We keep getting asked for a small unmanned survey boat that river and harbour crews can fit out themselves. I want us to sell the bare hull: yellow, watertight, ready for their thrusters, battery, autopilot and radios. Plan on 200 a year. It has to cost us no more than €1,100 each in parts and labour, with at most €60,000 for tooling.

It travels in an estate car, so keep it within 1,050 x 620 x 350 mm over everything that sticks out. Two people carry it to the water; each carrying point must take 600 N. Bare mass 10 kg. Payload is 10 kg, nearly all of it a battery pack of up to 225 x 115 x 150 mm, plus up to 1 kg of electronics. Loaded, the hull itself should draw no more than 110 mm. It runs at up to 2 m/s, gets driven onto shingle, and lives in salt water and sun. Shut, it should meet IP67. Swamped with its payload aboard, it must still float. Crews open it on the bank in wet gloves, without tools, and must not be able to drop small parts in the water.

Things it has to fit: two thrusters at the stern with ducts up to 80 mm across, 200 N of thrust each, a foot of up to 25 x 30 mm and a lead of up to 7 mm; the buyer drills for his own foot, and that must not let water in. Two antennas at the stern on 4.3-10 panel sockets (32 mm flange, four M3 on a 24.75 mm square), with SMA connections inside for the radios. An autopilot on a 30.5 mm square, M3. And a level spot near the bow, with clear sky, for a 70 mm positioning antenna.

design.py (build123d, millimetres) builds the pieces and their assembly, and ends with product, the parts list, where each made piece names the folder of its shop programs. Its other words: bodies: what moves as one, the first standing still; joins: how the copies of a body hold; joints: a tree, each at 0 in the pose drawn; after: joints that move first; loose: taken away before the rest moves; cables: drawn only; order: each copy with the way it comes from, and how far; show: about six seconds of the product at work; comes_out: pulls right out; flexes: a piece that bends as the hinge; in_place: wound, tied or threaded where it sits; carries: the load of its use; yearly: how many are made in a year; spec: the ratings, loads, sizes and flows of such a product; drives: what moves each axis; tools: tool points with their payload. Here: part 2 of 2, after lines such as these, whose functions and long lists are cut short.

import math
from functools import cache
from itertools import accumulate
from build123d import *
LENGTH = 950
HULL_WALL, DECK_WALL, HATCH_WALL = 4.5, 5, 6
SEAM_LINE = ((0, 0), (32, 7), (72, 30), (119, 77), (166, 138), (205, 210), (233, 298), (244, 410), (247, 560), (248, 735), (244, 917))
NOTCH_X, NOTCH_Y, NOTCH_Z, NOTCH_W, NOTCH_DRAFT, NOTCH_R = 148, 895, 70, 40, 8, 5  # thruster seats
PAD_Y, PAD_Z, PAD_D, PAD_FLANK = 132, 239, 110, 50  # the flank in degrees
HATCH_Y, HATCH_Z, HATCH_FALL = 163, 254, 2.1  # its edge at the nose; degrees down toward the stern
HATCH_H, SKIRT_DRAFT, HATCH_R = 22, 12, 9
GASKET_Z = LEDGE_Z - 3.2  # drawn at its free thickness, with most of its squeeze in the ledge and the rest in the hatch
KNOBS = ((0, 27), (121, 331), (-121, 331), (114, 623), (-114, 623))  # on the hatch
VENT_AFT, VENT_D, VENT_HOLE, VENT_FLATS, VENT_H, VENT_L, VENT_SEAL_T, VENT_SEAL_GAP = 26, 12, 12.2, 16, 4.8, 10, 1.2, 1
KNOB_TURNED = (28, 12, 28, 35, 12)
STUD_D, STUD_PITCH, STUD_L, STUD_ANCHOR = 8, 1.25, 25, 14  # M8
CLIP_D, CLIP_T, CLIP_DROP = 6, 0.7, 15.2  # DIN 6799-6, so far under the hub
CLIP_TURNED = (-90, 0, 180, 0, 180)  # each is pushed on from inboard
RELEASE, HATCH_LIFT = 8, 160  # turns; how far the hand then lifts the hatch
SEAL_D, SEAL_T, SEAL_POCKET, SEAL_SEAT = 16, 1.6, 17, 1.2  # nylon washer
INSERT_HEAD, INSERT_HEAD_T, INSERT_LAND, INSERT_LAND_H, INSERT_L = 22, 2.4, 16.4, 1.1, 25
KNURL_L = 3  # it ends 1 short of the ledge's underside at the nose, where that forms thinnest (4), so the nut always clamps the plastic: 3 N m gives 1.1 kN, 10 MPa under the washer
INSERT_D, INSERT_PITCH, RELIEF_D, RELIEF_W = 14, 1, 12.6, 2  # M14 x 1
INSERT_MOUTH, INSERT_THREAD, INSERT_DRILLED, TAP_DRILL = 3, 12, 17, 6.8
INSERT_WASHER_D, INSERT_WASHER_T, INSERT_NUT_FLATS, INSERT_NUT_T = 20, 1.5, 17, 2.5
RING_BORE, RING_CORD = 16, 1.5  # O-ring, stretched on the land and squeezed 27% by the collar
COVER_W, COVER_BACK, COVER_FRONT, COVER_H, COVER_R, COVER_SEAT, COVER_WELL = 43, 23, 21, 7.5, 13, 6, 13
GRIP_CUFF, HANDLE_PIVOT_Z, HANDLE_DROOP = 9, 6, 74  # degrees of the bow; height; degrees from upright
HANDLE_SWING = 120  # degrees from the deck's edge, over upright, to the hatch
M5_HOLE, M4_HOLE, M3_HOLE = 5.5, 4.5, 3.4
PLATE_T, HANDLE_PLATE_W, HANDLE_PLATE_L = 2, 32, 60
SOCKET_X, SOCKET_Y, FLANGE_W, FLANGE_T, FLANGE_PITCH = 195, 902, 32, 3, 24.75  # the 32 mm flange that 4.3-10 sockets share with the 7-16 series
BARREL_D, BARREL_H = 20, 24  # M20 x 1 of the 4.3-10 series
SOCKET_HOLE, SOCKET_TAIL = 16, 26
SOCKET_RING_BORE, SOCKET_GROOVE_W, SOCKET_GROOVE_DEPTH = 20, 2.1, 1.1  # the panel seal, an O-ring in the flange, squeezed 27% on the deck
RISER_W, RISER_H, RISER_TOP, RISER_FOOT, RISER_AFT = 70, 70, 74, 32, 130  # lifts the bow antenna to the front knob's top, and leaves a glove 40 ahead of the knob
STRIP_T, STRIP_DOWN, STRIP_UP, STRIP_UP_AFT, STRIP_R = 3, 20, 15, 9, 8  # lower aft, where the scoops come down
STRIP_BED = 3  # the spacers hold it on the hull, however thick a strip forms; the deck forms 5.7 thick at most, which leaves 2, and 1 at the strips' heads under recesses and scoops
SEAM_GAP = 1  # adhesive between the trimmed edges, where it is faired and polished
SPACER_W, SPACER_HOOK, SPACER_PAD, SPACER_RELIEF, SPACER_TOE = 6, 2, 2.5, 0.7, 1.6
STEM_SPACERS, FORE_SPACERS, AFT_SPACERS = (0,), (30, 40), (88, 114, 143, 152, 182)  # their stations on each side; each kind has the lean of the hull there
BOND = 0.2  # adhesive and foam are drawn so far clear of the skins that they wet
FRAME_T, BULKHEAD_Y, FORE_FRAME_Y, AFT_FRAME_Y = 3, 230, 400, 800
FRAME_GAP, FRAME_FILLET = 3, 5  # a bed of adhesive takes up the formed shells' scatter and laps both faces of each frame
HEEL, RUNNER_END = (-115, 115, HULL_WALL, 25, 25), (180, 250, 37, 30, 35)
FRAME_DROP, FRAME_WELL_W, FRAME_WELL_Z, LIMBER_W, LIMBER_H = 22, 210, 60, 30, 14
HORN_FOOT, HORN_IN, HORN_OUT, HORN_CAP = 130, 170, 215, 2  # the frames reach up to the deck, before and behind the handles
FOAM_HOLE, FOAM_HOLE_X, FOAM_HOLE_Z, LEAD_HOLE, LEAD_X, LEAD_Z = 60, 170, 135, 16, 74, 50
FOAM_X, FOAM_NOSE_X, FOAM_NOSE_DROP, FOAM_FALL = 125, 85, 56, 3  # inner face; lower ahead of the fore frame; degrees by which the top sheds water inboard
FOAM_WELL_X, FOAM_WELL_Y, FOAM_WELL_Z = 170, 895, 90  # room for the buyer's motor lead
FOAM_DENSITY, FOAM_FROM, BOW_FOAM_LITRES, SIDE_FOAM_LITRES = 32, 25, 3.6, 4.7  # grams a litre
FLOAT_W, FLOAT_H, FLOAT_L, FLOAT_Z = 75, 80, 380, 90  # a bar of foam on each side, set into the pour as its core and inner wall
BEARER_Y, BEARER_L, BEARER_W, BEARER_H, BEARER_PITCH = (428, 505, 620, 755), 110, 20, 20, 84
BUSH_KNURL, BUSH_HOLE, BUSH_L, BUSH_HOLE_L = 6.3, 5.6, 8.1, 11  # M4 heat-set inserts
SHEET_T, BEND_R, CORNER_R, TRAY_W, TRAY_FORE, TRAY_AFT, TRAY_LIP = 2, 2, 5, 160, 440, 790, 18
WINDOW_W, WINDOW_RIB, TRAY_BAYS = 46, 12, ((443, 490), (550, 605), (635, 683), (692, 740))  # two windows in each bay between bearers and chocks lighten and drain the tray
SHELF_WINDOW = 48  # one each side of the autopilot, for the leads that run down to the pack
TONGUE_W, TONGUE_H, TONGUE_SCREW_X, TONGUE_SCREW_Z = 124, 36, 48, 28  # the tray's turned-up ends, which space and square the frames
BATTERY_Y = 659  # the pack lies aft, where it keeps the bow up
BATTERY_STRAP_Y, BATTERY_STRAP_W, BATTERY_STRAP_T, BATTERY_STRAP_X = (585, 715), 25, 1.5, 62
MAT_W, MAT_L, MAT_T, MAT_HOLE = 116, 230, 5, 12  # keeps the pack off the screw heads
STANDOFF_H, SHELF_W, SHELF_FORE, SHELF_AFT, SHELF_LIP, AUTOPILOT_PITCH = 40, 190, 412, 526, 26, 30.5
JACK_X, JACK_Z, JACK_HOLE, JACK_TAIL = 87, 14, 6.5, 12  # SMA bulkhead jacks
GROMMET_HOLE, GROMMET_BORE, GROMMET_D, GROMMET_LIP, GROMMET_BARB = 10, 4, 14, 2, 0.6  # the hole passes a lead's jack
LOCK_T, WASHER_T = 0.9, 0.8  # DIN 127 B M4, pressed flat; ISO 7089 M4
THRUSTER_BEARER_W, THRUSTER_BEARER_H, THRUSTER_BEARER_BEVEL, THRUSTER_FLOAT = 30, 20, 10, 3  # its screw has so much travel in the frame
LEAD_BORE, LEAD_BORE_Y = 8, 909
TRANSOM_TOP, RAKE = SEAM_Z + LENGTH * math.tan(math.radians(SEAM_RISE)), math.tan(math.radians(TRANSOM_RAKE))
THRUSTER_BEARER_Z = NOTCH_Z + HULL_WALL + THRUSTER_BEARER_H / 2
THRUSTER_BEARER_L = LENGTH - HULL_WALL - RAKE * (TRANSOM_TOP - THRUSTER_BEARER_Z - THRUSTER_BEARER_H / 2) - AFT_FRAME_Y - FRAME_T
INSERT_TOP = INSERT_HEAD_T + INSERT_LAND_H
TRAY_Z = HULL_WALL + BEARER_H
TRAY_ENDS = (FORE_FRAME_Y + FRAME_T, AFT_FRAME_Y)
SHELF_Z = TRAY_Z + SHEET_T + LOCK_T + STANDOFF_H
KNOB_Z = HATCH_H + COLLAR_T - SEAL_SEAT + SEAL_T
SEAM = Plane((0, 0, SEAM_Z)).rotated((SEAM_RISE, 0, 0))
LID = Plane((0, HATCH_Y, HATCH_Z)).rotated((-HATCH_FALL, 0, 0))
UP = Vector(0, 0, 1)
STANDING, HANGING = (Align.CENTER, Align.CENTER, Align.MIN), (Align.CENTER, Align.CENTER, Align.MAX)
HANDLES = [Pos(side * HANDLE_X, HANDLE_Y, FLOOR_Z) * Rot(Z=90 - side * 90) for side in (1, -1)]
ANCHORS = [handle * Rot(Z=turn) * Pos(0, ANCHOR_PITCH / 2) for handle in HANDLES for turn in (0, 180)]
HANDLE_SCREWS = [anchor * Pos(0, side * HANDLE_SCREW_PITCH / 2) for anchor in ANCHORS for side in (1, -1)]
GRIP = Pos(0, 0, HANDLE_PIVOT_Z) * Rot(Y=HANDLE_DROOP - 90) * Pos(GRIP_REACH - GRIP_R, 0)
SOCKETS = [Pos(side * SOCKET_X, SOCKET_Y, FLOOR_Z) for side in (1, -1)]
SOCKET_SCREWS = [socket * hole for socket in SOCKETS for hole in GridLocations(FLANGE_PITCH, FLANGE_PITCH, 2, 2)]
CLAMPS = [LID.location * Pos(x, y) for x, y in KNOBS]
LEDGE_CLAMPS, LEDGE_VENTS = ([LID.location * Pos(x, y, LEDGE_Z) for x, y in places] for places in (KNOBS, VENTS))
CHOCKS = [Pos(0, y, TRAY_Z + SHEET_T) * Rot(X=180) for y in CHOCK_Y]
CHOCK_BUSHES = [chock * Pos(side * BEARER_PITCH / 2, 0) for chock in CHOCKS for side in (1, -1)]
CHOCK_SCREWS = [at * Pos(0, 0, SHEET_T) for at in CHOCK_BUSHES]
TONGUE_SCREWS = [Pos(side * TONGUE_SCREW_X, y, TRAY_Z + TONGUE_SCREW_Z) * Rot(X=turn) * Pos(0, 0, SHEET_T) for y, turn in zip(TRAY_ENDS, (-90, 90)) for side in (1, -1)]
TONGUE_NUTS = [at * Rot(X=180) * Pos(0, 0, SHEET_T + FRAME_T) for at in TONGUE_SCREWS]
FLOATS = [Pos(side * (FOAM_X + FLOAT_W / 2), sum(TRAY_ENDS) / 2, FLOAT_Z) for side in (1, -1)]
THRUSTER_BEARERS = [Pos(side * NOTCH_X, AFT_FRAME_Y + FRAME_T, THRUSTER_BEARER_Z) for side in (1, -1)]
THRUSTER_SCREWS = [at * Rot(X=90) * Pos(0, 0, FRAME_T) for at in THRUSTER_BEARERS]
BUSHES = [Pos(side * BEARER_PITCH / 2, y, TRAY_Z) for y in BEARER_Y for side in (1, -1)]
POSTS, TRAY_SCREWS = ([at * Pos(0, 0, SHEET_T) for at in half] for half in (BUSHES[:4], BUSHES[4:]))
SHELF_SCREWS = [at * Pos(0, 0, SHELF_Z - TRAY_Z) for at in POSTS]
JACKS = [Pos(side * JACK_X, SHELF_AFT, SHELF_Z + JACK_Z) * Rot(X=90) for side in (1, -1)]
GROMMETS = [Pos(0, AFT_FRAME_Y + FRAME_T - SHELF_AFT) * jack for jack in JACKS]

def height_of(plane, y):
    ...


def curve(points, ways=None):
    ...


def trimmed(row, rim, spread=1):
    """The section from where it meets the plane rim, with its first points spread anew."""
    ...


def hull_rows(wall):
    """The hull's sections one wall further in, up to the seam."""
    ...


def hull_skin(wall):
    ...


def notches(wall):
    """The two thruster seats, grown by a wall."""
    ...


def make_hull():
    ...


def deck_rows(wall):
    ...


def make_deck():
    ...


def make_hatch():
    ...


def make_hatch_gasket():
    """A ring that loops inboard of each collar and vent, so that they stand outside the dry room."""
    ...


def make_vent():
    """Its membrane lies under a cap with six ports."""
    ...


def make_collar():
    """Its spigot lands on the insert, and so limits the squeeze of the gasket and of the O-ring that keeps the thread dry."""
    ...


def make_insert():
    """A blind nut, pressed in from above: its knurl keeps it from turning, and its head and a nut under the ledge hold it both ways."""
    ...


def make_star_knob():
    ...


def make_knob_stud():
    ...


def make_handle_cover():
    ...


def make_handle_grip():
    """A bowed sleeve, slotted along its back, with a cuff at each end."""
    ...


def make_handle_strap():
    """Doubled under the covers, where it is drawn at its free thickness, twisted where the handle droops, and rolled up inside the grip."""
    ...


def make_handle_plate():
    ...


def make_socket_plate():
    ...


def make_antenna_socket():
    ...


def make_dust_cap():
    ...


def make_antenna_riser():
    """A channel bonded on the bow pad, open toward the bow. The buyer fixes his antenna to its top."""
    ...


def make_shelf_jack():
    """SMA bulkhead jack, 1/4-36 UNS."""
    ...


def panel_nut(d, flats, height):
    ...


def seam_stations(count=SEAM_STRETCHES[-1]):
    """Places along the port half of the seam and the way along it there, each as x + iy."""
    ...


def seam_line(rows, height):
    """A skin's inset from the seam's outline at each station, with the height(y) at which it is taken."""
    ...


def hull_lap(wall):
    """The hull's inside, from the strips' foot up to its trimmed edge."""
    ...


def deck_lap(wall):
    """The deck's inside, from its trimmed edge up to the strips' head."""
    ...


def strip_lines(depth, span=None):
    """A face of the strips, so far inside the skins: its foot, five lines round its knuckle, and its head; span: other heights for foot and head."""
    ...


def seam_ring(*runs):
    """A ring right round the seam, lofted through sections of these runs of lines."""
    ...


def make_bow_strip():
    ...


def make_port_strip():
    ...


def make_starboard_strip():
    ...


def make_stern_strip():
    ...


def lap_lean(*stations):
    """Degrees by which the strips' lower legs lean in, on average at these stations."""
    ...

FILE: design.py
@cache
def seam_spacer(stations, margin=0):
    """Its hook lies on the hull's edge and carries the deck's; a strip stands on its toe and against its pads. The adhesive runs on behind it and before it."""
    lean = math.radians(lap_lean(*stations))
    at = lambda bed, down: (bed / math.cos(lean) + down * math.tan(lean), -down)
    back, front, under, over = BOND, STRIP_BED - BOND, BOND / 2, SEAM_GAP - BOND / 2
    foot, seat = STRIP_DOWN - SPACER_PAD, STRIP_DOWN + 2 * BOND
    sole, tip = seat + SPACER_TOE, at(front + SPACER_HOOK, seat)[0]
    with BuildPart() as spacer:
        with BuildSketch():
            Polygon((-SPACER_HOOK, under), at(back, -under), at(back, seat), at(back + SPACER_RELIEF, sole), (tip, -sole), (tip, -seat), at(front, seat), at(front, -over), (-SPACER_HOOK, over), align=None)
            for face, relief, top in ((back, SPACER_RELIEF, SPACER_PAD), (front, -SPACER_RELIEF, STRIP_DOWN / 2)):
                Polygon(at(face, top), at(face + relief, top + 1), at(face + relief, foot - 1), at(face, foot), align=None, mode=Mode.SUBTRACT)
            if margin:
                offset(amount=margin, kind=Kind.INTERSECTION)
        extrude(amount=SPACER_W / 2 + margin, both=True)
    return spacer.part


def make_stem_spacer():
    return seam_spacer(STEM_SPACERS)


def make_fore_spacer():
    return seam_spacer(FORE_SPACERS)


def make_aft_spacer():
    return seam_spacer(AFT_SPACERS)


def spacer_places(stations):
    """Where the spacers of one kind hang on the hull's edge, to port and to starboard."""
    places = []
    for k in stations:
        at, way = seam_stations()[k]
        edge = at + way * 1j * hull_lap(HULL_WALL)[-1][k][0]
        for side in (1, -1) if k else (1,):
            inward = Vector(-side * way.imag, way.real)
            places.append(Plane((side * edge.real, edge.imag), inward, inward.cross(UP)).location * Rot(Z=lap_lean(k) - lap_lean(*stations)))
    return places


def spacer_rooms():
    return [at * seam_spacer(stations, BOND / 2) for stations in (STEM_SPACERS, FORE_SPACERS, AFT_SPACERS) for at in spacer_places(stations)]


def make_strip_bead():
    """The adhesive that beds the strips in the hull."""
    foot, knuckle, *_ = strip_lines(STRIP_BED - BOND)
    with BuildPart() as bead:
        add(seam_ring(hull_lap(HULL_WALL + BOND), [knuckle], [foot]))
        add(spacer_rooms(), mode=Mode.SUBTRACT)
    return bead.part


def make_seam_bead():
    """The adhesive that is laid on the strips and the hull's edge, and into which the deck is lowered."""
    def at_height(line, z):
        return [(inset, z) for inset, _ in line]

    _, *knuckle, head = strip_lines(STRIP_BED - BOND)
    hull_edge = [[at_height(line, BOND / 2)] for line in (hull_lap(HULL_WALL + BOND)[-1], seam_line(hull_rows(0), lambda y: 0))]
    edge, *lap = deck_lap(DECK_WALL + BOND)
    deck_edge = [at_height(line, SEAM_GAP - BOND / 2) for line in (seam_line(deck_rows(0), lambda y: SEAM_GAP), edge)]
    with BuildPart() as bead:
        add(seam_ring(*hull_edge, deck_edge[:1], [deck_edge[1], *lap], [head], knuckle[::-1]))
        add(spacer_rooms(), mode=Mode.SUBTRACT)
    return bead.part


# ---------------------------------------------------------------- frames and foam
def station(rows, y):
    """Where a skin's lines cross the plane at y."""
    def crossing(line):
        return next(a + (b - a) * (y - a.Y) / (b.Y - a.Y) for a, b in zip(line, line[1:]) if a.Y <= y < b.Y)

    cuts = [crossing(column) for column in zip(*rows) if column[0].Y < y - 2]
    return cuts if len(cuts) == len(rows[0]) else [*cuts, crossing(rows[0])]


def frame_top(y):
    """Just under the strips; the bulkhead's is level with the bow foam."""
    return height_of(SEAM, y * (y > BULKHEAD_Y)) - FRAME_DROP


@cache
def hull_room(y, gap, top):
    """The hull's room at a station, below a height and less a gap all round, drawn flat."""
    cuts = [Vector(p.X, p.Z) for p in station(hull_rows(HULL_WALL), y)]
    skin = Wire([curve(cuts), *([Edge.make_line(cuts[-1], (0, cuts[-1].Y))] if cuts[-1].X > 1 else [])])
    line = skin.positions([k / 120 for k in range(121)])
    port = [p + (after - before).cross(UP).normalized() * gap for before, p, after in zip(line, line[1:], line[2:])]
    port = [p for p in port if p.X > 2 and min((p - q).length for q in line) > gap - 0.05]
    port = port[next(k for k, p in enumerate(port) if p.Y < top - 1) - 1 :]
    port = [*trimmed(port, Plane.XZ.offset(-top)), Vector(0, line[-1].Y + gap)]
    batten = curve(port, [(port[1] - port[0]).normalized(), (-1, 0)])
    half = [batten.trim(k / 5, (k + 1) / 5) for k in range(5)]
    return Face(Wire([*half, *(edge.mirror(Plane.YZ) for edge in half), Edge.make_line(port[0], (-port[0].X, port[0].Y))]))


def frame_plan(y, gap):
    return hull_room(y + FRAME_T / 2, gap, frame_top(y))


def horn_top(y, gap):
    """A line so far under the deck, over the port horn of a frame."""
    def height(x, y):
        line = station(deck_rows(DECK_WALL), y)
        return next(a.Z + (b.Z - a.Z) * (x - a.X) / (b.X - a.X) for a, b in zip(line, line[1:]) if b.X <= x < a.X)

    xs = [HORN_IN + (HORN_OUT - HORN_IN) * k / 5 for k in range(6)]
    return [(x, min(height(x, y - HORN_CAP), height(x, y + FRAME_T + HORN_CAP)) - gap) for x in xs]


def limber_hole():
    with BuildSketch() as hole:
        with Locations((0, HULL_WALL + 1)):
            RectangleRounded(LIMBER_W, LIMBER_H, 5, align=(Align.CENTER, Align.MIN))
    return hole.sketch


@cache
def make_bulkhead():
    with BuildPart() as bulkhead:
        extrude(frame_plan(BULKHEAD_Y, FRAME_GAP), FRAME_T, dir=UP)
    return bulkhead.part


@cache
def frame(y):
    """Cut down amidships, with a horn up to each side deck, a limber hole for the bilge, and holes through which the foam runs."""
    top = horn_top(y, FRAME_GAP)
    with BuildPart() as plate:
        with BuildSketch():
            with BuildLine():
                Spline(top)
                Polyline(top[-1], (HORN_OUT, frame_top(y)), (HORN_FOOT, frame_top(y)), top[0])
            make_face()
            mirror(about=Plane.YZ)
        extrude(amount=FRAME_T, dir=UP)
        extrude(frame_plan(y, FRAME_GAP), FRAME_T, dir=UP)
        with BuildSketch():
            add(limber_hole())
            with Locations((0, FRAME_WELL_Z + 100)):
                Ellipse(FRAME_WELL_W / 2, 100)
            for x, z, d in ((FOAM_HOLE_X, FOAM_HOLE_Z, FOAM_HOLE), (TONGUE_SCREW_X, TRAY_Z + TONGUE_SCREW_Z, M4_HOLE)):
                with Locations((x, z), (-x, z)):
                    Circle(d / 2)
        extrude(amount=FRAME_T, mode=Mode.SUBTRACT)
    return plate.part


def make_fore_frame():
    return frame(FORE_FRAME_Y)


def make_aft_frame():
    """With holes for the antenna leads, for the buyer's motor leads below them, and for the thruster bearers' screws."""
    with BuildPart() as plate:
        add(frame(AFT_FRAME_Y))
        with BuildSketch():
            for x, z, d in ((JACK_X, SHELF_Z + JACK_Z, GROMMET_HOLE), (LEAD_X, LEAD_Z, LEAD_HOLE)):
                with Locations((x, z), (-x, z)):
                    Circle(d / 2)
            with Locations((NOTCH_X, THRUSTER_BEARER_Z), (-NOTCH_X, THRUSTER_BEARER_Z)):
                SlotCenterToCenter(THRUSTER_FLOAT, M4_HOLE, rotation=90)
        extrude(amount=FRAME_T, mode=Mode.SUBTRACT)
    return plate.part


def upright(y):
    """Stands a flat frame up, with its forward face at y."""
    return Pos(0, y + FRAME_T) * Rot(X=90)


@cache
def frame_band(y):
    """All that lies outside a frame's fillets, over their width."""
    with BuildPart() as band:
        with BuildSketch(Plane.XY.offset(-FRAME_FILLET)):
            Rectangle(LENGTH, frame_top(y), align=(Align.CENTER, Align.MIN))
            add(frame_plan(y, FRAME_GAP + FRAME_FILLET), mode=Mode.SUBTRACT)
        extrude(amount=FRAME_T + 2 * FRAME_FILLET)
    return upright(y) * band.part


def frame_bead(y):
    """The bed of adhesive between the hull and a frame, with its two fillets drawn square."""
    def between(fore, aft, plan):
        return Solid.make_loft([(upright(end - FRAME_T) * plan(end)).outer_wire() for end in (fore, aft)], ruled=True)

    fore, aft = y - FRAME_FILLET, y + FRAME_T + FRAME_FILLET
    with BuildPart() as bead:
        add(between(fore, aft, lambda end: hull_room(end, BOND, frame_top(y))))
        add(between(fore - 1, aft + 1, lambda end: frame_plan(y, FRAME_GAP + FRAME_FILLET)), mode=Mode.SUBTRACT)
        add(between(y, y + FRAME_T, lambda end: frame_plan(y, FRAME_GAP)), mode=Mode.SUBTRACT)
        if y > BULKHEAD_Y:
            extrude(upright(y) * limber_hole(), 20, both=True, mode=Mode.SUBTRACT)
    return bead.part


def make_bulkhead_bead():
    return frame_bead(BULKHEAD_Y)


def make_fore_frame_bead():
    return frame_bead(FORE_FRAME_Y)


def make_aft_frame_bead():
    return frame_bead(AFT_FRAME_Y)


def horn_bead(y):
    """The adhesive between a horn and the deck."""
    under, over = horn_top(y, FRAME_GAP), horn_top(y, 0.05)
    with BuildPart() as bead:
        with BuildSketch(Plane.XZ):
            with BuildLine():
                Spline(under)
                Line(under[-1], over[-1])
                Spline(over)
                Line(over[0], under[0])
            make_face()
        extrude(amount=FRAME_T / 2 + HORN_CAP, both=True)
    return bead.part


def make_fore_horn_bead():
    return horn_bead(FORE_FRAME_Y)


def make_aft_horn_bead():
    return horn_bead(AFT_FRAME_Y)


def stern_wedge(x0, x1, z, forward, up):
    """What lies behind a slope from the bottom at height z to the transom."""
    corner = Vector(LENGTH - HULL_WALL - RAKE * (TRANSOM_TOP - z), z)
    toe, top = corner - Vector(forward, 0), corner + Vector(0, up)
    with BuildPart() as wedge:
        with BuildSketch(Plane.YZ.offset(x0)):
            Polygon(toe * 2 - top, corner + Vector(forward, -up), top * 2 - toe, align=None)
        extrude(amount=x1 - x0)
    return wedge.part


@cache
def stern_fillet(sizes):
    """Adhesive, laid in two passes and struck off flat."""
    with BuildPart() as bead:
        add(stern_wedge(*sizes))
        add(hull_skin(HULL_WALL + BOND), mode=Mode.INTERSECT)
    return bead.part


def make_heel_fillet():
    return stern_fillet(HEEL)


def make_port_runner_fillet():
    return stern_fillet(RUNNER_END)


def make_starboard_runner_fillet():
    with BuildPart() as bead:
        add(mirror(make_port_runner_fillet(), Plane.YZ, mode=Mode.PRIVATE))
    return bead.part


def make_grommet():
    """Pushed in from one side, until its barbed nose springs out behind the frame."""
    with BuildPart() as grommet:
        with Locations((0, 0, FRAME_T)):
            Cylinder(GROMMET_D / 2, GROMMET_LIP, align=STANDING)
        Cone(GROMMET_HOLE / 2 - GROMMET_BARB, GROMMET_HOLE / 2 + GROMMET_BARB, GROMMET_LIP, align=HANGING)
        Cylinder(GROMMET_HOLE / 2, FRAME_T, align=STANDING)
        Hole(GROMMET_BORE / 2)
    return grommet.part


def make_bow_foam():
    """Poured ahead of the bulkhead, level with its top."""
    with BuildPart() as foam:
        for y in range(FOAM_FROM, BULKHEAD_Y - FRAME_FILLET + 1, 10):
            with BuildSketch(Plane.XZ.offset(-y)):
                add(hull_room(y, BOND, frame_top(BULKHEAD_Y)))
        loft(ruled=True)
        with BuildSketch(Plane.XZ.offset(-BULKHEAD_Y)):
            add(frame_plan(BULKHEAD_Y, FRAME_GAP + FRAME_FILLET))
        extrude(amount=FRAME_FILLET, dir=(0, -1, 0))
    return foam.part


@cache
def make_port_foam():
    """Poured behind waxed boards, from the bulkhead to the transom. It fills and backs the runner, so that no water can stand there, and sheds leaks toward the keel."""
    beam, nose = max(x for x, _ in SEAM_LINE), BULKHEAD_Y + FRAME_T
    top = Plane(SEAM.location * Pos(beam, 0, -FRAME_DROP) * Rot(Y=-FOAM_FALL))
    with BuildPart() as foam:
        with BuildSketch():
            Polygon((FOAM_NOSE_X, nose), (beam, nose), (beam, LENGTH), (FOAM_X, LENGTH), (FOAM_X, FORE_FRAME_Y), align=None)
        extrude(amount=HATCH_Z)
        split(bisect_by=top, keep=Keep.BOTTOM)
        with Locations((0, FORE_FRAME_Y, frame_top(FORE_FRAME_Y) - FOAM_NOSE_DROP)):
            Box(LENGTH, LENGTH, LENGTH, align=(Align.CENTER, Align.MAX, Align.MIN), mode=Mode.SUBTRACT)
        with Locations((FOAM_WELL_X, FOAM_WELL_Y, FOAM_WELL_Z)):
            Box(LENGTH, LENGTH, LENGTH, align=(Align.MAX, Align.MIN, Align.MIN), mode=Mode.SUBTRACT)
        with Locations(FLOATS[0]):
            Box(FLOAT_W, FLOAT_L, LENGTH, align=STANDING, mode=Mode.SUBTRACT)
        add([upright(y) * frame(y) for y in (FORE_FRAME_Y, AFT_FRAME_Y)], mode=Mode.SUBTRACT)
        with Locations(THRUSTER_BEARERS[0]):
            Box(THRUSTER_BEARER_W, LENGTH, THRUSTER_BEARER_H, align=(Align.CENTER, Align.MIN, Align.CENTER), mode=Mode.SUBTRACT)
        with Locations(THRUSTER_SCREWS[0]):
            Cylinder(5, 3.5, align=STANDING, mode=Mode.SUBTRACT)
        add(stern_wedge(*RUNNER_END), mode=Mode.SUBTRACT)
        add([frame_band(y) for y in (BULKHEAD_Y, FORE_FRAME_Y, AFT_FRAME_Y)], mode=Mode.SUBTRACT)
        add(hull_skin(HULL_WALL + BOND) - notches(HULL_WALL + 3 * BOND), mode=Mode.INTERSECT)
    return foam.part


def make_starboard_foam():
    with BuildPart() as foam:
        add(mirror(make_port_foam(), Plane.YZ, mode=Mode.PRIVATE))
    return foam.part


def make_side_float():
    with BuildPart() as block:
        Box(FLOAT_W, FLOAT_L, FLOAT_H, align=STANDING)
    return block.part


# ---------------------------------------------------------------- trays
def make_bearer():
    with BuildPart() as bearer:
        Box(BEARER_L, BEARER_W, BEARER_H, align=HANGING)
        with GridLocations(BEARER_PITCH, 1, 2, 1):
            Hole(BUSH_HOLE / 2, BUSH_HOLE_L)
    return bearer.part


def tray_cutouts():
    with BuildSketch() as cutouts:
        with Locations([(p.position.X, p.position.Y) for p in BUSHES + CHOCK_BUSHES]):
            Circle(M4_HOLE / 2)
        with Locations([(side * BATTERY_STRAP_X, y) for y in BATTERY_STRAP_Y for side in (1, -1)]):
            SlotOverall(BATTERY_STRAP_W + 1, 4, rotation=90)
        for fore, aft in TRAY_BAYS:
            with Locations((0, (fore + aft) / 2)), GridLocations(WINDOW_W + WINDOW_RIB, 1, 2, 1):
                RectangleRounded(WINDOW_W, aft - fore, CORNER_R)
    return cutouts.sketch


def make_battery_tray():
    with BuildPart() as tray:
        with BuildSketch(Plane.XZ.offset(-TRAY_FORE)) as profile:
            Rectangle(TRAY_W, TRAY_LIP, align=(Align.CENTER, Align.MIN))
            with Locations((0, SHEET_T)):
                Rectangle(TRAY_W - 2 * SHEET_T, TRAY_LIP, align=(Align.CENTER, Align.MIN), mode=Mode.SUBTRACT)
            fillet(profile.vertices().group_by(Axis.Y)[1], BEND_R)
            fillet(profile.vertices().group_by(Axis.Y)[0], BEND_R + SHEET_T)
        extrude(amount=TRAY_FORE - TRAY_AFT)
        fillet(tray.edges().filter_by(Axis.X).group_by(Axis.Z)[-1], CORNER_R)
        with BuildSketch(Plane.YZ) as ends, Locations((sum(TRAY_ENDS) / 2, 0)):
            length = TRAY_ENDS[1] - TRAY_ENDS[0]
            Rectangle(length, TONGUE_H, align=(Align.CENTER, Align.MIN))
            with Locations((0, SHEET_T)):
                Rectangle(length - 2 * SHEET_T, TONGUE_H, align=(Align.CENTER, Align.MIN), mode=Mode.SUBTRACT)
            fillet(ends.vertices().group_by(Axis.Y)[1], BEND_R)
            fillet(ends.vertices().group_by(Axis.Y)[0], BEND_R + SHEET_T)
        extrude(amount=TONGUE_W / 2, both=True)
        fillet(tray.edges().filter_by(Axis.Y).group_by(Axis.Z)[-1], CORNER_R)
        extrude(tray_cutouts(), SHEET_T, dir=UP, mode=Mode.SUBTRACT)
        with BuildSketch(Plane.XZ), Locations((0, TONGUE_SCREW_Z)), GridLocations(2 * TONGUE_SCREW_X, 1, 2, 1):
            Circle(M4_HOLE / 2)
        extrude(amount=-LENGTH, mode=Mode.SUBTRACT)
    return tray.part


def make_battery_mat():
    with BuildPart() as mat:
        with BuildSketch():
            RectangleRounded(MAT_W, MAT_L, CORNER_R)
            with Locations([(at.position.X, at.position.Y - BATTERY_Y) for at in TRAY_SCREWS]):
                Circle(MAT_HOLE / 2, mode=Mode.SUBTRACT)
        extrude(amount=MAT_T)
    return mat.part


def shelf_cutouts():
    middle = (BEARER_Y[0] + BEARER_Y[1]) / 2
    with BuildSketch() as cutouts:
        with Locations([(p.position.X, p.position.Y) for p in POSTS]):
            Circle(M4_HOLE / 2)
        with Locations((0, middle)):
            with GridLocations(AUTOPILOT_PITCH, AUTOPILOT_PITCH, 2, 2):
                Circle(M3_HOLE / 2)
            with GridLocations(SHELF_W / 2, 1, 2, 1):
                RectangleRounded(SHELF_WINDOW, SHELF_WINDOW, CORNER_R)
            with GridLocations(SHELF_W - 24, 50, 2, 2):
                SlotOverall(26, 4, rotation=90)  # for ties round the buyer's boxes
    return cutouts.sketch


def make_shelf():
    with BuildPart() as shelf:
        with BuildSketch(Plane.YZ) as profile:
            Polygon((SHELF_FORE, 0), (SHELF_AFT, 0), (SHELF_AFT, SHELF_LIP), (SHELF_AFT - SHEET_T, SHELF_LIP), (SHELF_AFT - SHEET_T, SHEET_T), (SHELF_FORE, SHEET_T), align=None)
            fillet(profile.vertices().sort_by_distance((SHELF_AFT - SHEET_T, SHEET_T))[0], BEND_R)
            fillet(profile.vertices().sort_by_distance((SHELF_AFT, 0))[0], BEND_R + SHEET_T)
        extrude(amount=SHELF_W / 2, both=True)
        fillet(shelf.edges().filter_by(Axis.Z).group_by(Axis.Y)[0] + shelf.edges().filter_by(Axis.Y).group_by(Axis.Z)[-1], CORNER_R)
        extrude(shelf_cutouts(), SHEET_T, dir=UP, mode=Mode.SUBTRACT)
        with BuildSketch(Plane.XZ.offset(-SHELF_AFT)), Locations((0, JACK_Z)), GridLocations(2 * JACK_X, 1, 2, 1):
            Circle(JACK_HOLE / 2)
        extrude(amount=SHEET_T, mode=Mode.SUBTRACT)
    return shelf.part


def make_battery_strap():
    """Closed flat round the empty tray and its mat."""
    with BuildPart() as strap:
        with BuildSketch(Plane.XZ), Locations((0, (SHEET_T + MAT_T) / 2)):
            inner = 2 * BATTERY_STRAP_X - BATTERY_STRAP_T
            RectangleRounded(inner + 2 * BATTERY_STRAP_T, SHEET_T + MAT_T + 2 * BATTERY_STRAP_T, 2)
            RectangleRounded(inner, SHEET_T + MAT_T, 0.5, mode=Mode.SUBTRACT)
        extrude(amount=BATTERY_STRAP_W / 2, both=True)
    return strap.part


def make_thruster_bearer():
    """Bonded over a thruster seat. It stops the aft frame against the transom and takes the thrust into it.

    The buyer drills 18 deep from outside for his thruster's foot, so that his holes stay blind; he opens the bore through the skin for its lead, and pots the lead there.
    """
    with BuildPart() as bearer:
        with BuildSketch(Plane.YZ):
            half, relief = THRUSTER_BEARER_H / 2, THRUSTER_BEARER_H * math.tan(math.radians(THRUSTER_BEARER_BEVEL))
            Polygon((0, -half), (THRUSTER_BEARER_L - relief, -half), (THRUSTER_BEARER_L, half), (0, half), align=None)
        extrude(amount=THRUSTER_BEARER_W / 2, both=True)
        with Locations((0, LEAD_BORE_Y - AFT_FRAME_Y - FRAME_T, half)):
            Hole(LEAD_BORE / 2)
        with Locations(Rot(X=90)):
            Hole(BUSH_HOLE / 2, BUSH_HOLE_L)
    return bearer.part


# ---------------------------------------------------------------- standard parts
def screw(d, length, head_d, head_h, crown, key):
    """key: across the flats of its hexagon socket, or 0 for a cross recess."""
    with BuildPart() as part:
        Cylinder(head_d / 2, head_h, align=STANDING)
        fillet(part.edges().sort_by(Axis.Z)[-1], crown)
        Cylinder(d / 2, length, align=HANGING)
        chamfer(part.edges().sort_by(Axis.Z)[0], 0.12 * d)
        with BuildSketch(Plane.XY.offset(head_h)):
            if key:
                RegularPolygon(key / 2, 6, major_radius=False)
            else:
                Rectangle(d, d / 4)
                Rectangle(d / 4, d)
        extrude(amount=-0.55 * head_h, mode=Mode.SUBTRACT)
    return part.part


def lock_nut(d, flats, hexagon_h, height):
    with BuildPart() as nut:
        with BuildSketch():
            RegularPolygon(flats / 2, 6, major_radius=False)
        extrude(amount=hexagon_h)
        Cylinder(0.47 * flats, height, align=STANDING)
        fillet(nut.edges().sort_by(Axis.Z)[-1], 0.5)
        Hole(d / 2)
    return nut.part

def ring(bore, outside, thickness, align=STANDING):
    with BuildPart() as part:
        Cylinder(outside / 2, thickness, align=align)
        Hole(bore / 2)
    return part.part


def o_ring(bore):
    with BuildPart() as seal:
        Torus((bore + RING_CORD) / 2, RING_CORD / 2)
    return seal.part


def make_knob_clip():
    with BuildPart() as clip:
        with BuildSketch():
            Circle(CLIP_D)
            Circle(CLIP_D / 2, mode=Mode.SUBTRACT)
            Polygon((0, -2.2), (7, -3.4), (7, 3.4), (0, 2.2), align=None, mode=Mode.SUBTRACT)
        extrude(amount=CLIP_T)
    return clip.part


def make_standoff():
    with BuildPart() as standoff:
        with BuildSketch():
            RegularPolygon(3.5, 6, major_radius=False)
        extrude(amount=STANDOFF_H)
        Cylinder(2, 8, align=HANGING)
        with Locations((0, 0, STANDOFF_H)):
            Hole(2, 10)
    return standoff.part


if __name__ == "__main__":
    collar, insert, knob, stud, clip = make_collar(), make_insert(), make_star_knob(), make_knob_stud(), make_knob_clip()
    cover, grip, strap, handle_plate = make_handle_cover(), make_handle_grip(), make_handle_strap(), make_handle_plate()
    socket, cap, socket_ring, socket_plate = make_antenna_socket(), make_dust_cap(), o_ring(SOCKET_RING_BORE), make_socket_plate()
    jack, jack_nut, bearer, standoff = make_shelf_jack(), panel_nut(6.34, 8, 2), make_bearer(), make_standoff()
    battery_strap, thruster_bearer, fore_horn_bead, aft_horn_bead = make_battery_strap(), make_thruster_bearer(), make_fore_horn_bead(), make_aft_horn_bead()
    insert_ring, insert_washer, insert_nut = o_ring(RING_BORE), ring(INSERT_D + 0.1, INSERT_WASHER_D, INSERT_WASHER_T), panel_nut(INSERT_D, INSERT_NUT_FLATS, INSERT_NUT_T)
    vent, vent_seal, vent_nut = make_vent(), ring(VENT_D, VENT_FLATS, VENT_SEAL_T), panel_nut(VENT_D, 15, 2.8)
    frame_screw, frame_washer, frame_nut = screw(4, 12, 7.6, 2.2, 1.8, 2.5), ring(4.3, 9, WASHER_T), lock_nut(4, 7, 3.2, 5)
    handle_screw, socket_screw, tray_screw = screw(5, 25, 9.5, 2.75, 2.3, 3), screw(3, 16, 5.6, 2.4, 1.2, 0), screw(4, 10, 7.6, 2.2, 1.8, 2.5)
    handle_nut, socket_nut = lock_nut(5, 8, 4.7, 6.2), lock_nut(3, 5.5, 2.4, 4)
    seal, handle_washer, bush = ring(STUD_D + 0.4, SEAL_D, SEAL_T), ring(5.3, 10, 1), ring(4, BUSH_HOLE + 0.05, BUSH_L, HANGING)  # the insert as it lies once the plastic has flowed into its knurl
    lock_washer, grommet, side_float = ring(4.1, 7.6, LOCK_T), make_grommet(), make_side_float()
    under = Rot(X=180) * Pos(0, 0, DECK_WALL)
    assembly = Compound(
        children=[
            Location() * make_hull(),  # Lower hull-1
            Location() * make_deck(),  # Deck-1
            SEAM.location * make_bow_strip(),  # Bow seam strip-1
            SEAM.location * make_port_strip(),  # Port seam strip-1
            SEAM.location * make_starboard_strip(),  # Starboard seam strip-1
            SEAM.location * make_stern_strip(),  # Stern seam strip-1
            *[SEAM.location * at * make_stem_spacer() for at in spacer_places(STEM_SPACERS)],  # Stem spacer
            *[SEAM.location * at * make_fore_spacer() for at in spacer_places(FORE_SPACERS)],  # Fore spacer
            *[SEAM.location * at * make_aft_spacer() for at in spacer_places(AFT_SPACERS)],  # Aft spacer
            SEAM.location * make_strip_bead(),  # Strip bead-1
            SEAM.location * make_seam_bead(),  # Seam bead-1
            LID.location * make_hatch(),  # Hatch-1
            LID.location * Pos(0, 0, GASKET_Z) * make_hatch_gasket(),  # Hatch gasket-1
            *[at * Pos(0, 0, HATCH_H) * collar for at in CLAMPS],  # Knob collar
            *[at * insert for at in LEDGE_CLAMPS],  # Blind insert
            *[at * Pos(0, 0, INSERT_HEAD_T + INSERT_LAND_H / 2) * insert_ring for at in LEDGE_CLAMPS],  # Insert O-ring
            *[at * under * insert_washer for at in LEDGE_CLAMPS],  # Insert washer
            *[at * under * Pos(0, 0, INSERT_WASHER_T) * insert_nut for at in LEDGE_CLAMPS],  # Insert nut
            *[at * Pos(0, 0, VENT_SEAL_GAP) * vent for at in LEDGE_VENTS],  # Membrane vent
            *[at * vent_seal for at in LEDGE_VENTS],  # Vent seal
            *[at * under * vent_nut for at in LEDGE_VENTS],  # Vent nut
            *[at * Pos(0, 0, KNOB_Z - SEAL_T) * seal for at in CLAMPS],  # Sealing washer
            *[at * Pos(0, 0, KNOB_Z) * Rot(Z=turn) * knob for at, turn in zip(CLAMPS, KNOB_TURNED)],  # Star knob
            *[at * Pos(0, 0, KNOB_Z) * stud for at in CLAMPS],  # Knob stud
            *[at * Pos(0, 0, KNOB_Z - CLIP_DROP) * Rot(Z=turn) * clip for at, turn in zip(CLAMPS, CLIP_TURNED)],  # Knob clip
            *[at * strap for at in HANDLES],  # Handle strap
            *[at * GRIP * grip for at in HANDLES],  # Handle grip
            *[at * cover for at in ANCHORS],  # Handle cover
            *[at * under * handle_plate for at in ANCHORS],  # Handle backing plate
            *[at * Pos(0, 0, COVER_SEAT) * handle_screw for at in HANDLE_SCREWS],  # Handle screw
            *[at * under * Pos(0, 0, PLATE_T) * handle_washer for at in HANDLE_SCREWS],  # Handle washer
            *[at * under * Pos(0, 0, PLATE_T + 1) * handle_nut for at in HANDLE_SCREWS],  # Handle nut
            *[at * Pos(0, 0, SOCKET_GROOVE_DEPTH / 2) * socket_ring for at in SOCKETS],  # Socket O-ring
            *[at * socket for at in SOCKETS],  # Antenna socket
            *[at * Pos(0, 0, FLANGE_T + BARREL_H) * cap for at in SOCKETS],  # Dust cap
            *[at * under * socket_plate for at in SOCKETS],  # Socket backing plate
            *[at * Pos(0, 0, FLANGE_T) * socket_screw for at in SOCKET_SCREWS],  # Socket screw
            *[at * under * Pos(0, 0, PLATE_T) * socket_nut for at in SOCKET_SCREWS],  # Socket nut
            Pos(0, RISER_AFT, PAD_Z) * make_antenna_riser(),  # Antenna riser-1
            upright(BULKHEAD_Y) * make_bulkhead(),  # Bow bulkhead-1
            upright(FORE_FRAME_Y) * make_fore_frame(),  # Fore frame-1
            upright(AFT_FRAME_Y) * make_aft_frame(),  # Aft frame-1
            Location() * make_bulkhead_bead(),  # Bulkhead bead-1
            Location() * make_fore_frame_bead(),  # Fore frame bead-1
            Location() * make_aft_frame_bead(),  # Aft frame bead-1
            *[Pos(0, FORE_FRAME_Y + FRAME_T / 2) * Rot(Z=turn) * fore_horn_bead for turn in (0, 180)],  # Fore horn bead
            *[Pos(0, AFT_FRAME_Y + FRAME_T / 2) * Rot(Z=turn) * aft_horn_bead for turn in (0, 180)],  # Aft horn bead
            Location() * make_heel_fillet(),  # Heel fillet-1
            Location() * make_port_runner_fillet(),  # Port runner fillet-1
            Location() * make_starboard_runner_fillet(),  # Starboard runner fillet-1
            Location() * make_bow_foam(),  # Bow foam-1
            Location() * make_port_foam(),  # Port foam-1
            Location() * make_starboard_foam(),  # Starboard foam-1
            *[at * side_float for at in FLOATS],  # Side float
            *[at * thruster_bearer for at in THRUSTER_BEARERS],  # Thruster bearer
            *[Pos(0, y, TRAY_Z) * bearer for y in BEARER_Y],  # Tray bearer
            *[at * bearer for at in CHOCKS],  # Battery chock
            *[at * bush for at in BUSHES + CHOCK_BUSHES + [at * Rot(X=90) for at in THRUSTER_BEARERS]],  # Bearer insert
            *[at * frame_screw for at in TONGUE_SCREWS + [at * Pos(0, 0, WASHER_T) for at in THRUSTER_SCREWS]],  # Frame screw
            *[at * frame_washer for at in TONGUE_NUTS + THRUSTER_SCREWS],  # Frame washer
            *[at * Pos(0, 0, WASHER_T) * frame_nut for at in TONGUE_NUTS],  # Frame nut
            Pos(0, 0, TRAY_Z) * make_battery_tray(),  # Battery tray-1
            *[Pos(0, y, TRAY_Z) * battery_strap for y in BATTERY_STRAP_Y],  # Battery strap
            Pos(0, BATTERY_Y, TRAY_Z + SHEET_T) * make_battery_mat(),  # Battery mat-1
            *[at * lock_washer for at in TRAY_SCREWS + POSTS + CHOCK_SCREWS + SHELF_SCREWS],  # Lock washer
            *[at * Pos(0, 0, LOCK_T) * tray_screw for at in TRAY_SCREWS + CHOCK_SCREWS + SHELF_SCREWS],  # Tray screw
            *[at * Pos(0, 0, LOCK_T) * standoff for at in POSTS],  # Standoff
            Pos(0, 0, SHELF_Z) * make_shelf(),  # Electronics shelf-1
            *[at * jack for at in JACKS],  # Shelf jack
            *[at * Pos(0, 0, SHEET_T) * jack_nut for at in JACKS],  # Jack nut
            *[at * grommet for at in GROMMETS],  # Lead grommet
        ]
    )


def copies(name, count):
    return [f"{name}-{k + 1}" for k in range(count)]


def put(names, way, travel):
    return {"put": names, "from": way, "travel": travel}


def joined(names, to, how):
    return [[name, to, how] for name in names]


def made(folder, material, finish):
    return {"folder": folder, "material": material, "finish": finish}


def thread(male, d, pitch, start, end):
    return {"male": male, "d": d, "pitch": pitch, "from": [0, 0, start], "to": [0, 0, end]}


def adhesive(finish="#d9d4c4 plastic"):
    """Toughened and gap-filling; it bites into ASA as a solvent does."""
    return {"bought": "two-part methacrylate resin, structural adhesive, fills 10 mm", "material": "resin", "finish": finish}


def poured_foam(litres):
    return {"bought": f"two-part polyurethane foam resin, closed-cell, {FOAM_DENSITY} kg/m3", "material": "foam", "finish": "#e8dca8 foam", "grams": round(FOAM_DENSITY * litres)}


def stainless(name):
    return {"bought": name, "material": "stainless steel 316", "finish": "stainless steel"}


YELLOW = "#f9c200 plastic"
STAR_KNOB = "star knob 40, five lobes, M8 x 25 stainless stud with clip groove"
HANDLE = "kayak carrying handle, webbing with rubber grip and two end covers"
SOCKET = "4.3-10 coaxial flange socket, panel sealed"
VENT = "screw-in membrane vent M12 x 1.5 with seal and counter nut, ePTFE, IP68, 2 l/min at 70 mbar"
JACK = "SMA bulkhead jack with nut"
LIFT = list(LID.z_dir)
UNSCREWED = {knob: 360 * RELEASE for knob in copies("knob", len(KNOBS))}
CARRIED = {knob: turn + 360 * HATCH_LIFT / STUD_PITCH for knob, turn in UNSCREWED.items()}
CARRYING = {"port handle": HANDLE_DROOP, "starboard handle": HANDLE_DROOP}
ABOVE, BELOW, UNDER_LID, AHEAD, ASTERN = [0, 0, 1], [0, 0, -1], list(-LID.z_dir), [0, -1, 0], [0, 1, 0]
STRIPS = [f"{side} seam strip-1" for side in ("Bow", "Port", "Starboard", "Stern")]
SPACERS = ["Stem spacer-1", *copies("Fore spacer", 2 * len(FORE_SPACERS)), *copies("Aft spacer", 2 * len(AFT_SPACERS))]
FILLETS = ["Heel fillet-1", "Port runner fillet-1", "Starboard runner fillet-1"]
FRAME_BEADS, FOAMS = ["Bulkhead bead-1", "Fore frame bead-1", "Aft frame bead-1"], ["Bow foam-1", "Port foam-1", "Starboard foam-1"]
HORN_BEADS = copies("Fore horn bead", 2) + copies("Aft horn bead", 2)
BUSH_HOSTS = [bar for bar in copies("Tray bearer", 4) + copies("Battery chock", 2) for _ in range(2)] + copies("Thruster bearer", 2)
INSERTS, LOCKS, SCREWS = copies("Bearer insert", 14), copies("Lock washer", 16), copies("Tray screw", 12)
FRAME_SCREWS, FRAME_WASHERS, FRAME_NUTS = copies("Frame screw", 6), copies("Frame washer", 6), copies("Frame nut", 4)

product = {
    "name": "Unmanned survey boat hull",
    "yearly": 200,
    "pieces": {
        "Lower hull": made("lower_hull", "ASA", YELLOW),
        "Deck": made("deck", "ASA", YELLOW),
        "Hatch": made("hatch", "ASA", YELLOW),
        **{f"{side} seam strip": made(f"{side.lower()}_strip", "ASA", "light grey plastic") for side in ("Bow", "Port", "Starboard", "Stern")},
        **{f"{kind} spacer": made(f"{kind.lower()}_spacer", "ASA", "light grey plastic") for kind in ("Stem", "Fore", "Aft")},
        "Hatch gasket": made("hatch_gasket", "foam", "black foam"),  # EPDM sponge 2A0
        "Knob collar": made("knob_collar", "stainless steel 316", "polished stainless steel"),
        "Blind insert": {**made("blind_insert", "phosphor bronze", "bronze"), "threads": [thread(False, STUD_D, STUD_PITCH, INSERT_TOP - INSERT_MOUTH, INSERT_TOP - INSERT_MOUTH - INSERT_THREAD), thread(True, INSERT_D, INSERT_PITCH, -KNURL_L - RELIEF_W, INSERT_TOP - INSERT_L)]},
        "Handle backing plate": made("handle_plate", "stainless steel 316", "stainless steel"),
        "Socket backing plate": made("socket_plate", "stainless steel 316", "stainless steel"),
        "Thruster bearer": made("thruster_bearer", "ABS", "light grey plastic"),
        "Bow bulkhead": made("bow_bulkhead", "ASA", "light grey plastic"),
        "Fore frame": made("fore_frame", "ASA", "light grey plastic"),
        "Aft frame": made("aft_frame", "ASA", "light grey plastic"),
        "Side float": made("side_float", "foam", "white foam"),  # closed-cell PVC, to which the pour bonds
        "Tray bearer": made("tray_bearer", "ABS", "light grey plastic"),
        "Battery chock": made("tray_bearer", "ABS", "light grey plastic"),
        "Battery tray": made("battery_tray", "aluminium 5052-H32", "black anodised aluminium"),
        "Battery mat": made("battery_mat", "foam", "black foam"),  # closed-cell polyethylene
        "Electronics shelf": made("shelf", "aluminium 5052-H32", "black anodised aluminium"),
        "Antenna riser": made("antenna_riser", "aluminium 5052-H32", "black anodised aluminium"),
        "Seam bead": adhesive(YELLOW),
        **{bead: adhesive() for bead in ("Strip bead", "Bulkhead bead", "Fore frame bead", "Aft frame bead", "Fore horn bead", "Aft horn bead", "Heel fillet", "Port runner fillet", "Starboard runner fillet")},
        "Bow foam": poured_foam(BOW_FOAM_LITRES),
        "Port foam": poured_foam(SIDE_FOAM_LITRES),
        "Starboard foam": poured_foam(SIDE_FOAM_LITRES),
        "Insert O-ring": {"bought": f"ORING {RING_BORE}x{RING_CORD}", "material": "rubber EPDM"},
        "Insert washer": stainless("support washer DIN 988 S 14 x 20 x 1.5"),
        "Insert nut": {"bought": "thin panel nut M14x1, hexagon 17, 2.5 thick, brass", "material": "brass", "finish": "nickel", "threads": [thread(False, INSERT_D, INSERT_PITCH, 0, INSERT_NUT_T)]},
        "Membrane vent": {"bought": VENT, "material": "PA6", "finish": "black plastic", "threads": [thread(True, VENT_D, 1.5, 0, -VENT_L)]},
        "Vent seal": {"bought": VENT, "material": "silicone", "finish": "black rubber"},
        "Vent nut": {"bought": VENT, "material": "PA6", "finish": "black plastic", "threads": [thread(False, VENT_D, 1.5, 0, 2.8)]},
        "Star knob": {"bought": STAR_KNOB, "material": "PA6-GF30", "finish": "black plastic"},
        "Knob stud": {**stainless(STAR_KNOB), "threads": [{"male": True, "d": STUD_D, "pitch": STUD_PITCH, "from": [0, 0, -CLIP_DROP], "to": [0, 0, -STUD_L]}]},
        "Knob clip": stainless("DIN6799 6"),
        "Sealing washer": {"bought": "NYLON M8"},
        "Handle strap": {"bought": HANDLE, "material": "fabric", "finish": "black fabric"},
        "Handle grip": {"bought": HANDLE, "material": "TPE", "finish": "black rubber"},
        "Handle cover": {"bought": HANDLE, "material": "PA6", "finish": "black plastic"},
        "Handle screw": stainless("ISO7380 M5x25"),
        "Handle washer": stainless("ISO7089 M5"),
        "Handle nut": stainless("ISO7040 M5"),
        "Antenna socket": {"bought": SOCKET, "material": "brass C360", "finish": "chrome"},
        "Socket O-ring": {"bought": f"ORING {SOCKET_RING_BORE}x{RING_CORD}", "material": "rubber EPDM"},
        "Dust cap": {"bought": "push-on rubber dust cap for 4.3-10 sockets, with moulded tether and ring", "material": "rubber EPDM", "finish": "black rubber"},
        "Socket screw": stainless("ISO7045 M3x16"),
        "Socket nut": stainless("ISO10511 M3"),
        "Bearer insert": {"bought": f"brass heat-set insert M4 x {BUSH_L}, {BUSH_KNURL} over the knurl, for a {BUSH_HOLE} hole", "material": "brass C360", "finish": "brass", "threads": [thread(False, 4, 0.7, 0, -BUSH_L)]},
        "Frame screw": stainless("ISO7380 M4x12"),
        "Frame washer": stainless("ISO7089 M4"),
        "Frame nut": stainless("ISO10511 M4"),
        "Battery strap": {"bought": "hook-and-loop battery strap, 25 x 700", "material": "fabric", "finish": "red fabric"},  # its buckle and spare length are left off
        "Lock washer": stainless("spring lock washer M4, DIN 127 B, 4.1 x 7.6 x 0.9"),
        "Lead grommet": {"bought": "slit push-fit rubber grommet for a 10 mm hole, 10 x 4, 3 mm panel", "material": "rubber", "finish": "black rubber"},
        "Tray screw": stainless("ISO7380 M4x10"),
        "Standoff": {"bought": "male-female hexagon standoff M4 x 40 + 8", "material": "stainless steel 304", "finish": "stainless steel", "threads": [{"male": True, "d": 4, "pitch": 0.7, "from": [0, 0, 0], "to": [0, 0, -8]}, {"male": False, "d": 4, "pitch": 0.7, "from": [0, 0, STANDOFF_H], "to": [0, 0, STANDOFF_H - 10]}]},
        "Shelf jack": {"bought": JACK, "material": "brass C360", "finish": "gold", "threads": [{"male": True, "d": 6.35, "pitch": 0.7, "from": [0, 0, 0], "to": [0, 0, 11]}]},
        "Jack nut": {"bought": JACK, "material": "brass C360", "finish": "gold", "threads": [{"male": False, "d": 6.35, "pitch": 0.7, "from": [0, 0, 0], "to": [0, 0, 2]}]},
    },
    "bodies": {
        "hull": ["Lower hull-1", "Deck-1"],
        "hatch": ["Hatch-1", "Hatch gasket-1", *copies("Knob collar", 5), *copies("Sealing washer", 5)],
        **{f"knob-{k}": [f"Star knob-{k}", f"Knob stud-{k}", f"Knob clip-{k}"] for k in range(1, 6)},
        "port grip": ["Handle grip-1"],
        "starboard grip": ["Handle grip-2"],
    },
    "joins": [
        *joined(["Seam bead-1", "Strip bead-1", *FRAME_BEADS, *FILLETS, *FOAMS, *copies("Tray bearer", 4), *copies("Thruster bearer", 2)], "Lower hull-1", "glue"),
        *joined(STRIPS + SPACERS, "Strip bead-1", "glue"),
        *joined(STRIPS + SPACERS, "Seam bead-1", "glue"),  # it is gunned over the spacers' hooks, and runs on unbroken outside them
        *[[bead, plate, "glue"] for bead, plate in zip(FRAME_BEADS + HORN_BEADS, ["Bow bulkhead-1", "Fore frame-1", "Aft frame-1", *["Fore frame-1"] * 2, *["Aft frame-1"] * 2])],
        *joined(["Seam bead-1", *HORN_BEADS, *copies("Handle backing plate", 4), *copies("Socket backing plate", 2), "Antenna riser-1"], "Deck-1", "glue"),
        *joined(copies("Blind insert", 5), "Deck-1", "press"),
        *joined([*copies("Blind insert", 5), *copies("Handle strap", 2), *copies("Handle cover", 4), *copies("Handle screw", 8), *copies("Antenna socket", 2), *copies("Socket screw", 8)], "Deck-1", "glue"),  # bolted, and bedded in an elastic sealant that fills holes and threads and carries no load
        *[[block, foam, "glue"] for block, foam in zip(copies("Side float", 2), FOAMS[1:])],
        ["Battery mat-1", "Battery tray-1", "glue"],
        *joined(copies("Lead grommet", 2), "Aft frame-1", "snap"),
        *[[bush, bar, "press"] for bush, bar in zip(INSERTS, BUSH_HOSTS)],  # knurled, and melted in with a hot iron
        *[[f"Dust cap-{k}", f"Antenna socket-{k}", "press"] for k in (1, 2)],  # drawn stretched over the thread
        *joined(["Hatch gasket-1", *copies("Knob collar", 5)], "Hatch-1", "glue"),
        *[[f"Knob clip-{k}", f"Knob stud-{k}", "snap"] for k in range(1, 6)],
    ],
    "joints": [
        *[{"name": knob, "type": "screw", "on": "hull", "moves": knob, "at": list(at.position), "axis": LIFT, "pitch": STUD_PITCH, "range": [0, CARRIED[knob]], "comes_out": True} for knob, at in zip(UNSCREWED, CLAMPS)],
        {"name": "hatch", "type": "slide", "on": "hull", "moves": "hatch", "at": list(LID.origin), "axis": LIFT, "range": [0, 2 * HATCH_LIFT], "after": CARRIED, "loose": True},  # it comes right off, and takes its knobs with it
        *[{"name": f"{side} handle", "type": "hinge", "on": "hull", "moves": f"{side} grip", "at": list(at.position + UP * HANDLE_PIVOT_Z), "axis": [0, way, 0], "range": [0, HANDLE_SWING], "flexes": strap} for side, way, at, strap in zip(("port", "starboard"), (-1, 1), HANDLES, copies("Handle strap", 2))],
    ],
    # The hull is sold without supply, drives or boards. Its only wiring is a 50 ohm RG316 lead from each stern socket to a jack on the shelf, where the buyer's radios plug in.
    "cables": [
        {"d": 2.5, "finish": "#b98a5a plastic", "through": [["hull", list(socket.position - UP * SOCKET_TAIL), BELOW], ["hull", [side * (SOCKET_X - 13), SOCKET_Y, 186], [-side, 0, -0.1]], ["hull", [side * (FOAM_X - 5), SOCKET_Y, 160], [-side, -0.3, -0.8]], *(["hull", list(grommet.position + Vector(0, y, 0)), [0, -1, 0]] for y in (8, -12)), ["hull", list(jack.position + Vector(0, JACK_TAIL, 0)), [0, -1, 0]]]}
        for side, socket, grommet, jack in zip((1, -1), SOCKETS, GROMMETS, JACKS)
    ],
    "order": [
        {"put": ["Lower hull-1"]},
        # Tray, bearers and both frames are screwed together on the bench, and bonded in as one while the hull lies in a cradle of its own shape.
        *[{"group": f"bearer {k + 1}", "steps": [{"put": [f"Tray bearer-{k + 1}"]}, put(INSERTS[2 * k : 2 * k + 2], ABOVE, 20)]} for k in range(4)],
        *[{"group": f"chock {k + 1}", "steps": [{"put": [f"Battery chock-{k + 1}"]}, put(INSERTS[8 + 2 * k : 10 + 2 * k], BELOW, 20)]} for k in (0, 1)],
        *[{"group": f"thruster bearer {k + 1}", "steps": [{"put": [f"Thruster bearer-{k + 1}"]}, put([INSERTS[12 + k]], AHEAD, 20)]} for k in (0, 1)],
        {"group": "chassis", "steps": [
            {"put": ["Battery tray-1"]},
            *[put([f"@bearer {k}"], BELOW, 30) for k in (1, 2, 3, 4)],
            put(LOCKS[:8], ABOVE, 20),
            put([*SCREWS[:4], *copies("Standoff", 4)], ABOVE, 30),
            *[put([f"@chock {k}"], ABOVE, 40) for k in (1, 2)],
            put(LOCKS[8:12], BELOW, 20),
            put(SCREWS[4:8], BELOW, 20),
            put(["Battery mat-1"], ABOVE, 40),
            {"put": copies("Battery strap", 2), "in_place": "threaded"},
            *[step for plate, pair, out, back in (("Fore frame-1", slice(0, 2), AHEAD, ASTERN), ("Aft frame-1", slice(2, 4), ASTERN, AHEAD)) for step in (put([plate], out, 20), put(FRAME_SCREWS[pair], back, 14), put(FRAME_WASHERS[pair], out, 15), put(FRAME_NUTS[pair], out, 15))],
            *[put([f"@thruster bearer {k}"], ASTERN, 20) for k in (1, 2)],
            put(FRAME_WASHERS[4:], AHEAD, 15),
            put(FRAME_SCREWS[4:], AHEAD, 20),
        ]},
        {"put": FILLETS + FRAME_BEADS, "in_place": "poured"},  # gunned into the open hull
        put(["Bow bulkhead-1"], ABOVE, 200),
        put(["@chassis"], ABOVE, 240),
        put(SPACERS, list(SEAM.z_dir), 30),  # each on a dab of adhesive
        {"put": ["Strip bead-1"], "in_place": "poured"},  # gunned round the open hull's edge
        put(STRIPS, list(SEAM.z_dir), 50),
        {"put": FOAMS, "in_place": "poured"},
        put(copies("Side float", 2), ABOVE, 130),  # pressed down while the foam rises
        put(["Electronics shelf-1"], ABOVE, 170),
        put(LOCKS[12:], ABOVE, 20),
        put(SCREWS[8:], ABOVE, 20),
        {"group": "deck", "steps": [
            {"put": ["Deck-1"]},
            put(copies("Blind insert", 5), LIFT, 30),
            put(copies("Insert washer", 5), UNDER_LID, 25),
            put(copies("Insert nut", 5), UNDER_LID, 25),
            put(copies("Insert O-ring", 5), LIFT, 10),
            *[put([f"Membrane vent-{k}", f"Vent seal-{k}"], LIFT, 20) for k in (1, 2)],
            put(copies("Vent nut", 2), UNDER_LID, 15),
            put([*copies("Handle backing plate", 4), *copies("Socket backing plate", 2)], BELOW, 50),
            put(["Handle strap-1", "Handle grip-1", "Handle cover-1", "Handle cover-2"], ABOVE, 50),
            put(["Handle strap-2", "Handle grip-2", "Handle cover-3", "Handle cover-4"], ABOVE, 50),
            put(copies("Handle screw", 8), ABOVE, 30),
            put(copies("Handle washer", 8), BELOW, 20),
            put(copies("Handle nut", 8), BELOW, 20),
            put(copies("Socket O-ring", 2), ABOVE, 20),
            put(copies("Antenna socket", 2), ABOVE, 40),
            put(copies("Socket screw", 8), ABOVE, 30),  # each goes in wet with sealant, from its tip to its head
            put(copies("Socket nut", 8), BELOW, 20),
            put(["Antenna riser-1"], ABOVE, 30),
        ]},
        {"put": ["Seam bead-1", *HORN_BEADS], "in_place": "poured"},  # gunned on from above, in full view, just before the deck is lowered
        put(["@deck"], ABOVE, 60),
        put(copies("Shelf jack", 2), ASTERN, 20),
        put(copies("Jack nut", 2), AHEAD, 20),
        put(copies("Lead grommet", 2), AHEAD, 15),
        {"group": "hatch", "steps": [
            {"put": ["Hatch-1"]},
            put(copies("Knob collar", 5), LIFT, 20),
            put(copies("Sealing washer", 5), LIFT, 10),
            *[put([f"Star knob-{k}", f"Knob stud-{k}"], LIFT, 35) for k in range(1, 6)],
            *[put([f"Knob clip-{k + 1}"], list((at * Rot(Z=turn) * Pos(-1, 0)).position - at.position), 10) for k, (at, turn) in enumerate(zip(CLAMPS, CLIP_TURNED))],
            put(["Hatch gasket-1"], UNDER_LID, 30),
        ]},
        put(["@hatch"], LIFT, 40),
        {"put": copies("Dust cap", 2), "in_place": "threaded"},  # the tether's ring is stretched over the barrel first, then the cap is pushed on
    ],
    "show": [
        {"move": CARRYING, "seconds": 0.8},
        {"move": dict.fromkeys(CARRYING, 0), "seconds": 0.7},
        {"move": UNSCREWED, "seconds": 2, "steady": True},
        {"move": {"hatch": HATCH_LIFT, **CARRIED}, "seconds": 1.5},
        {"move": {"hatch": 0, **UNSCREWED}, "seconds": 1.2},
        {"move": dict.fromkeys(UNSCREWED, 0), "seconds": 1.3, "steady": True},
    ],
    "drives": [],  # sold with none: knobs, hatch and handles are worked by hand
    "tools": [{"on": "Battery tray-1", "at": [0, BATTERY_Y, TRAY_Z + SHEET_T], "payload_kg": 10}],  # so loaded, the hull draws 95 mm and lies one degree down by the stern; swamped, it floats on 26 litres of foam and skin, and with a pack of 4 litres its deck stays dry
    "carries": [{"on": ["Battery tray-1"], "newtons": 100}],
    "spec": {
        "size": [LENGTH, None, None],
        "grams": 10000,
        "ip": 67,
        "loads": [{"on": grip, "newtons": 600, "way": ABOVE} for grip in copies("Handle grip", 2)],
    },
}
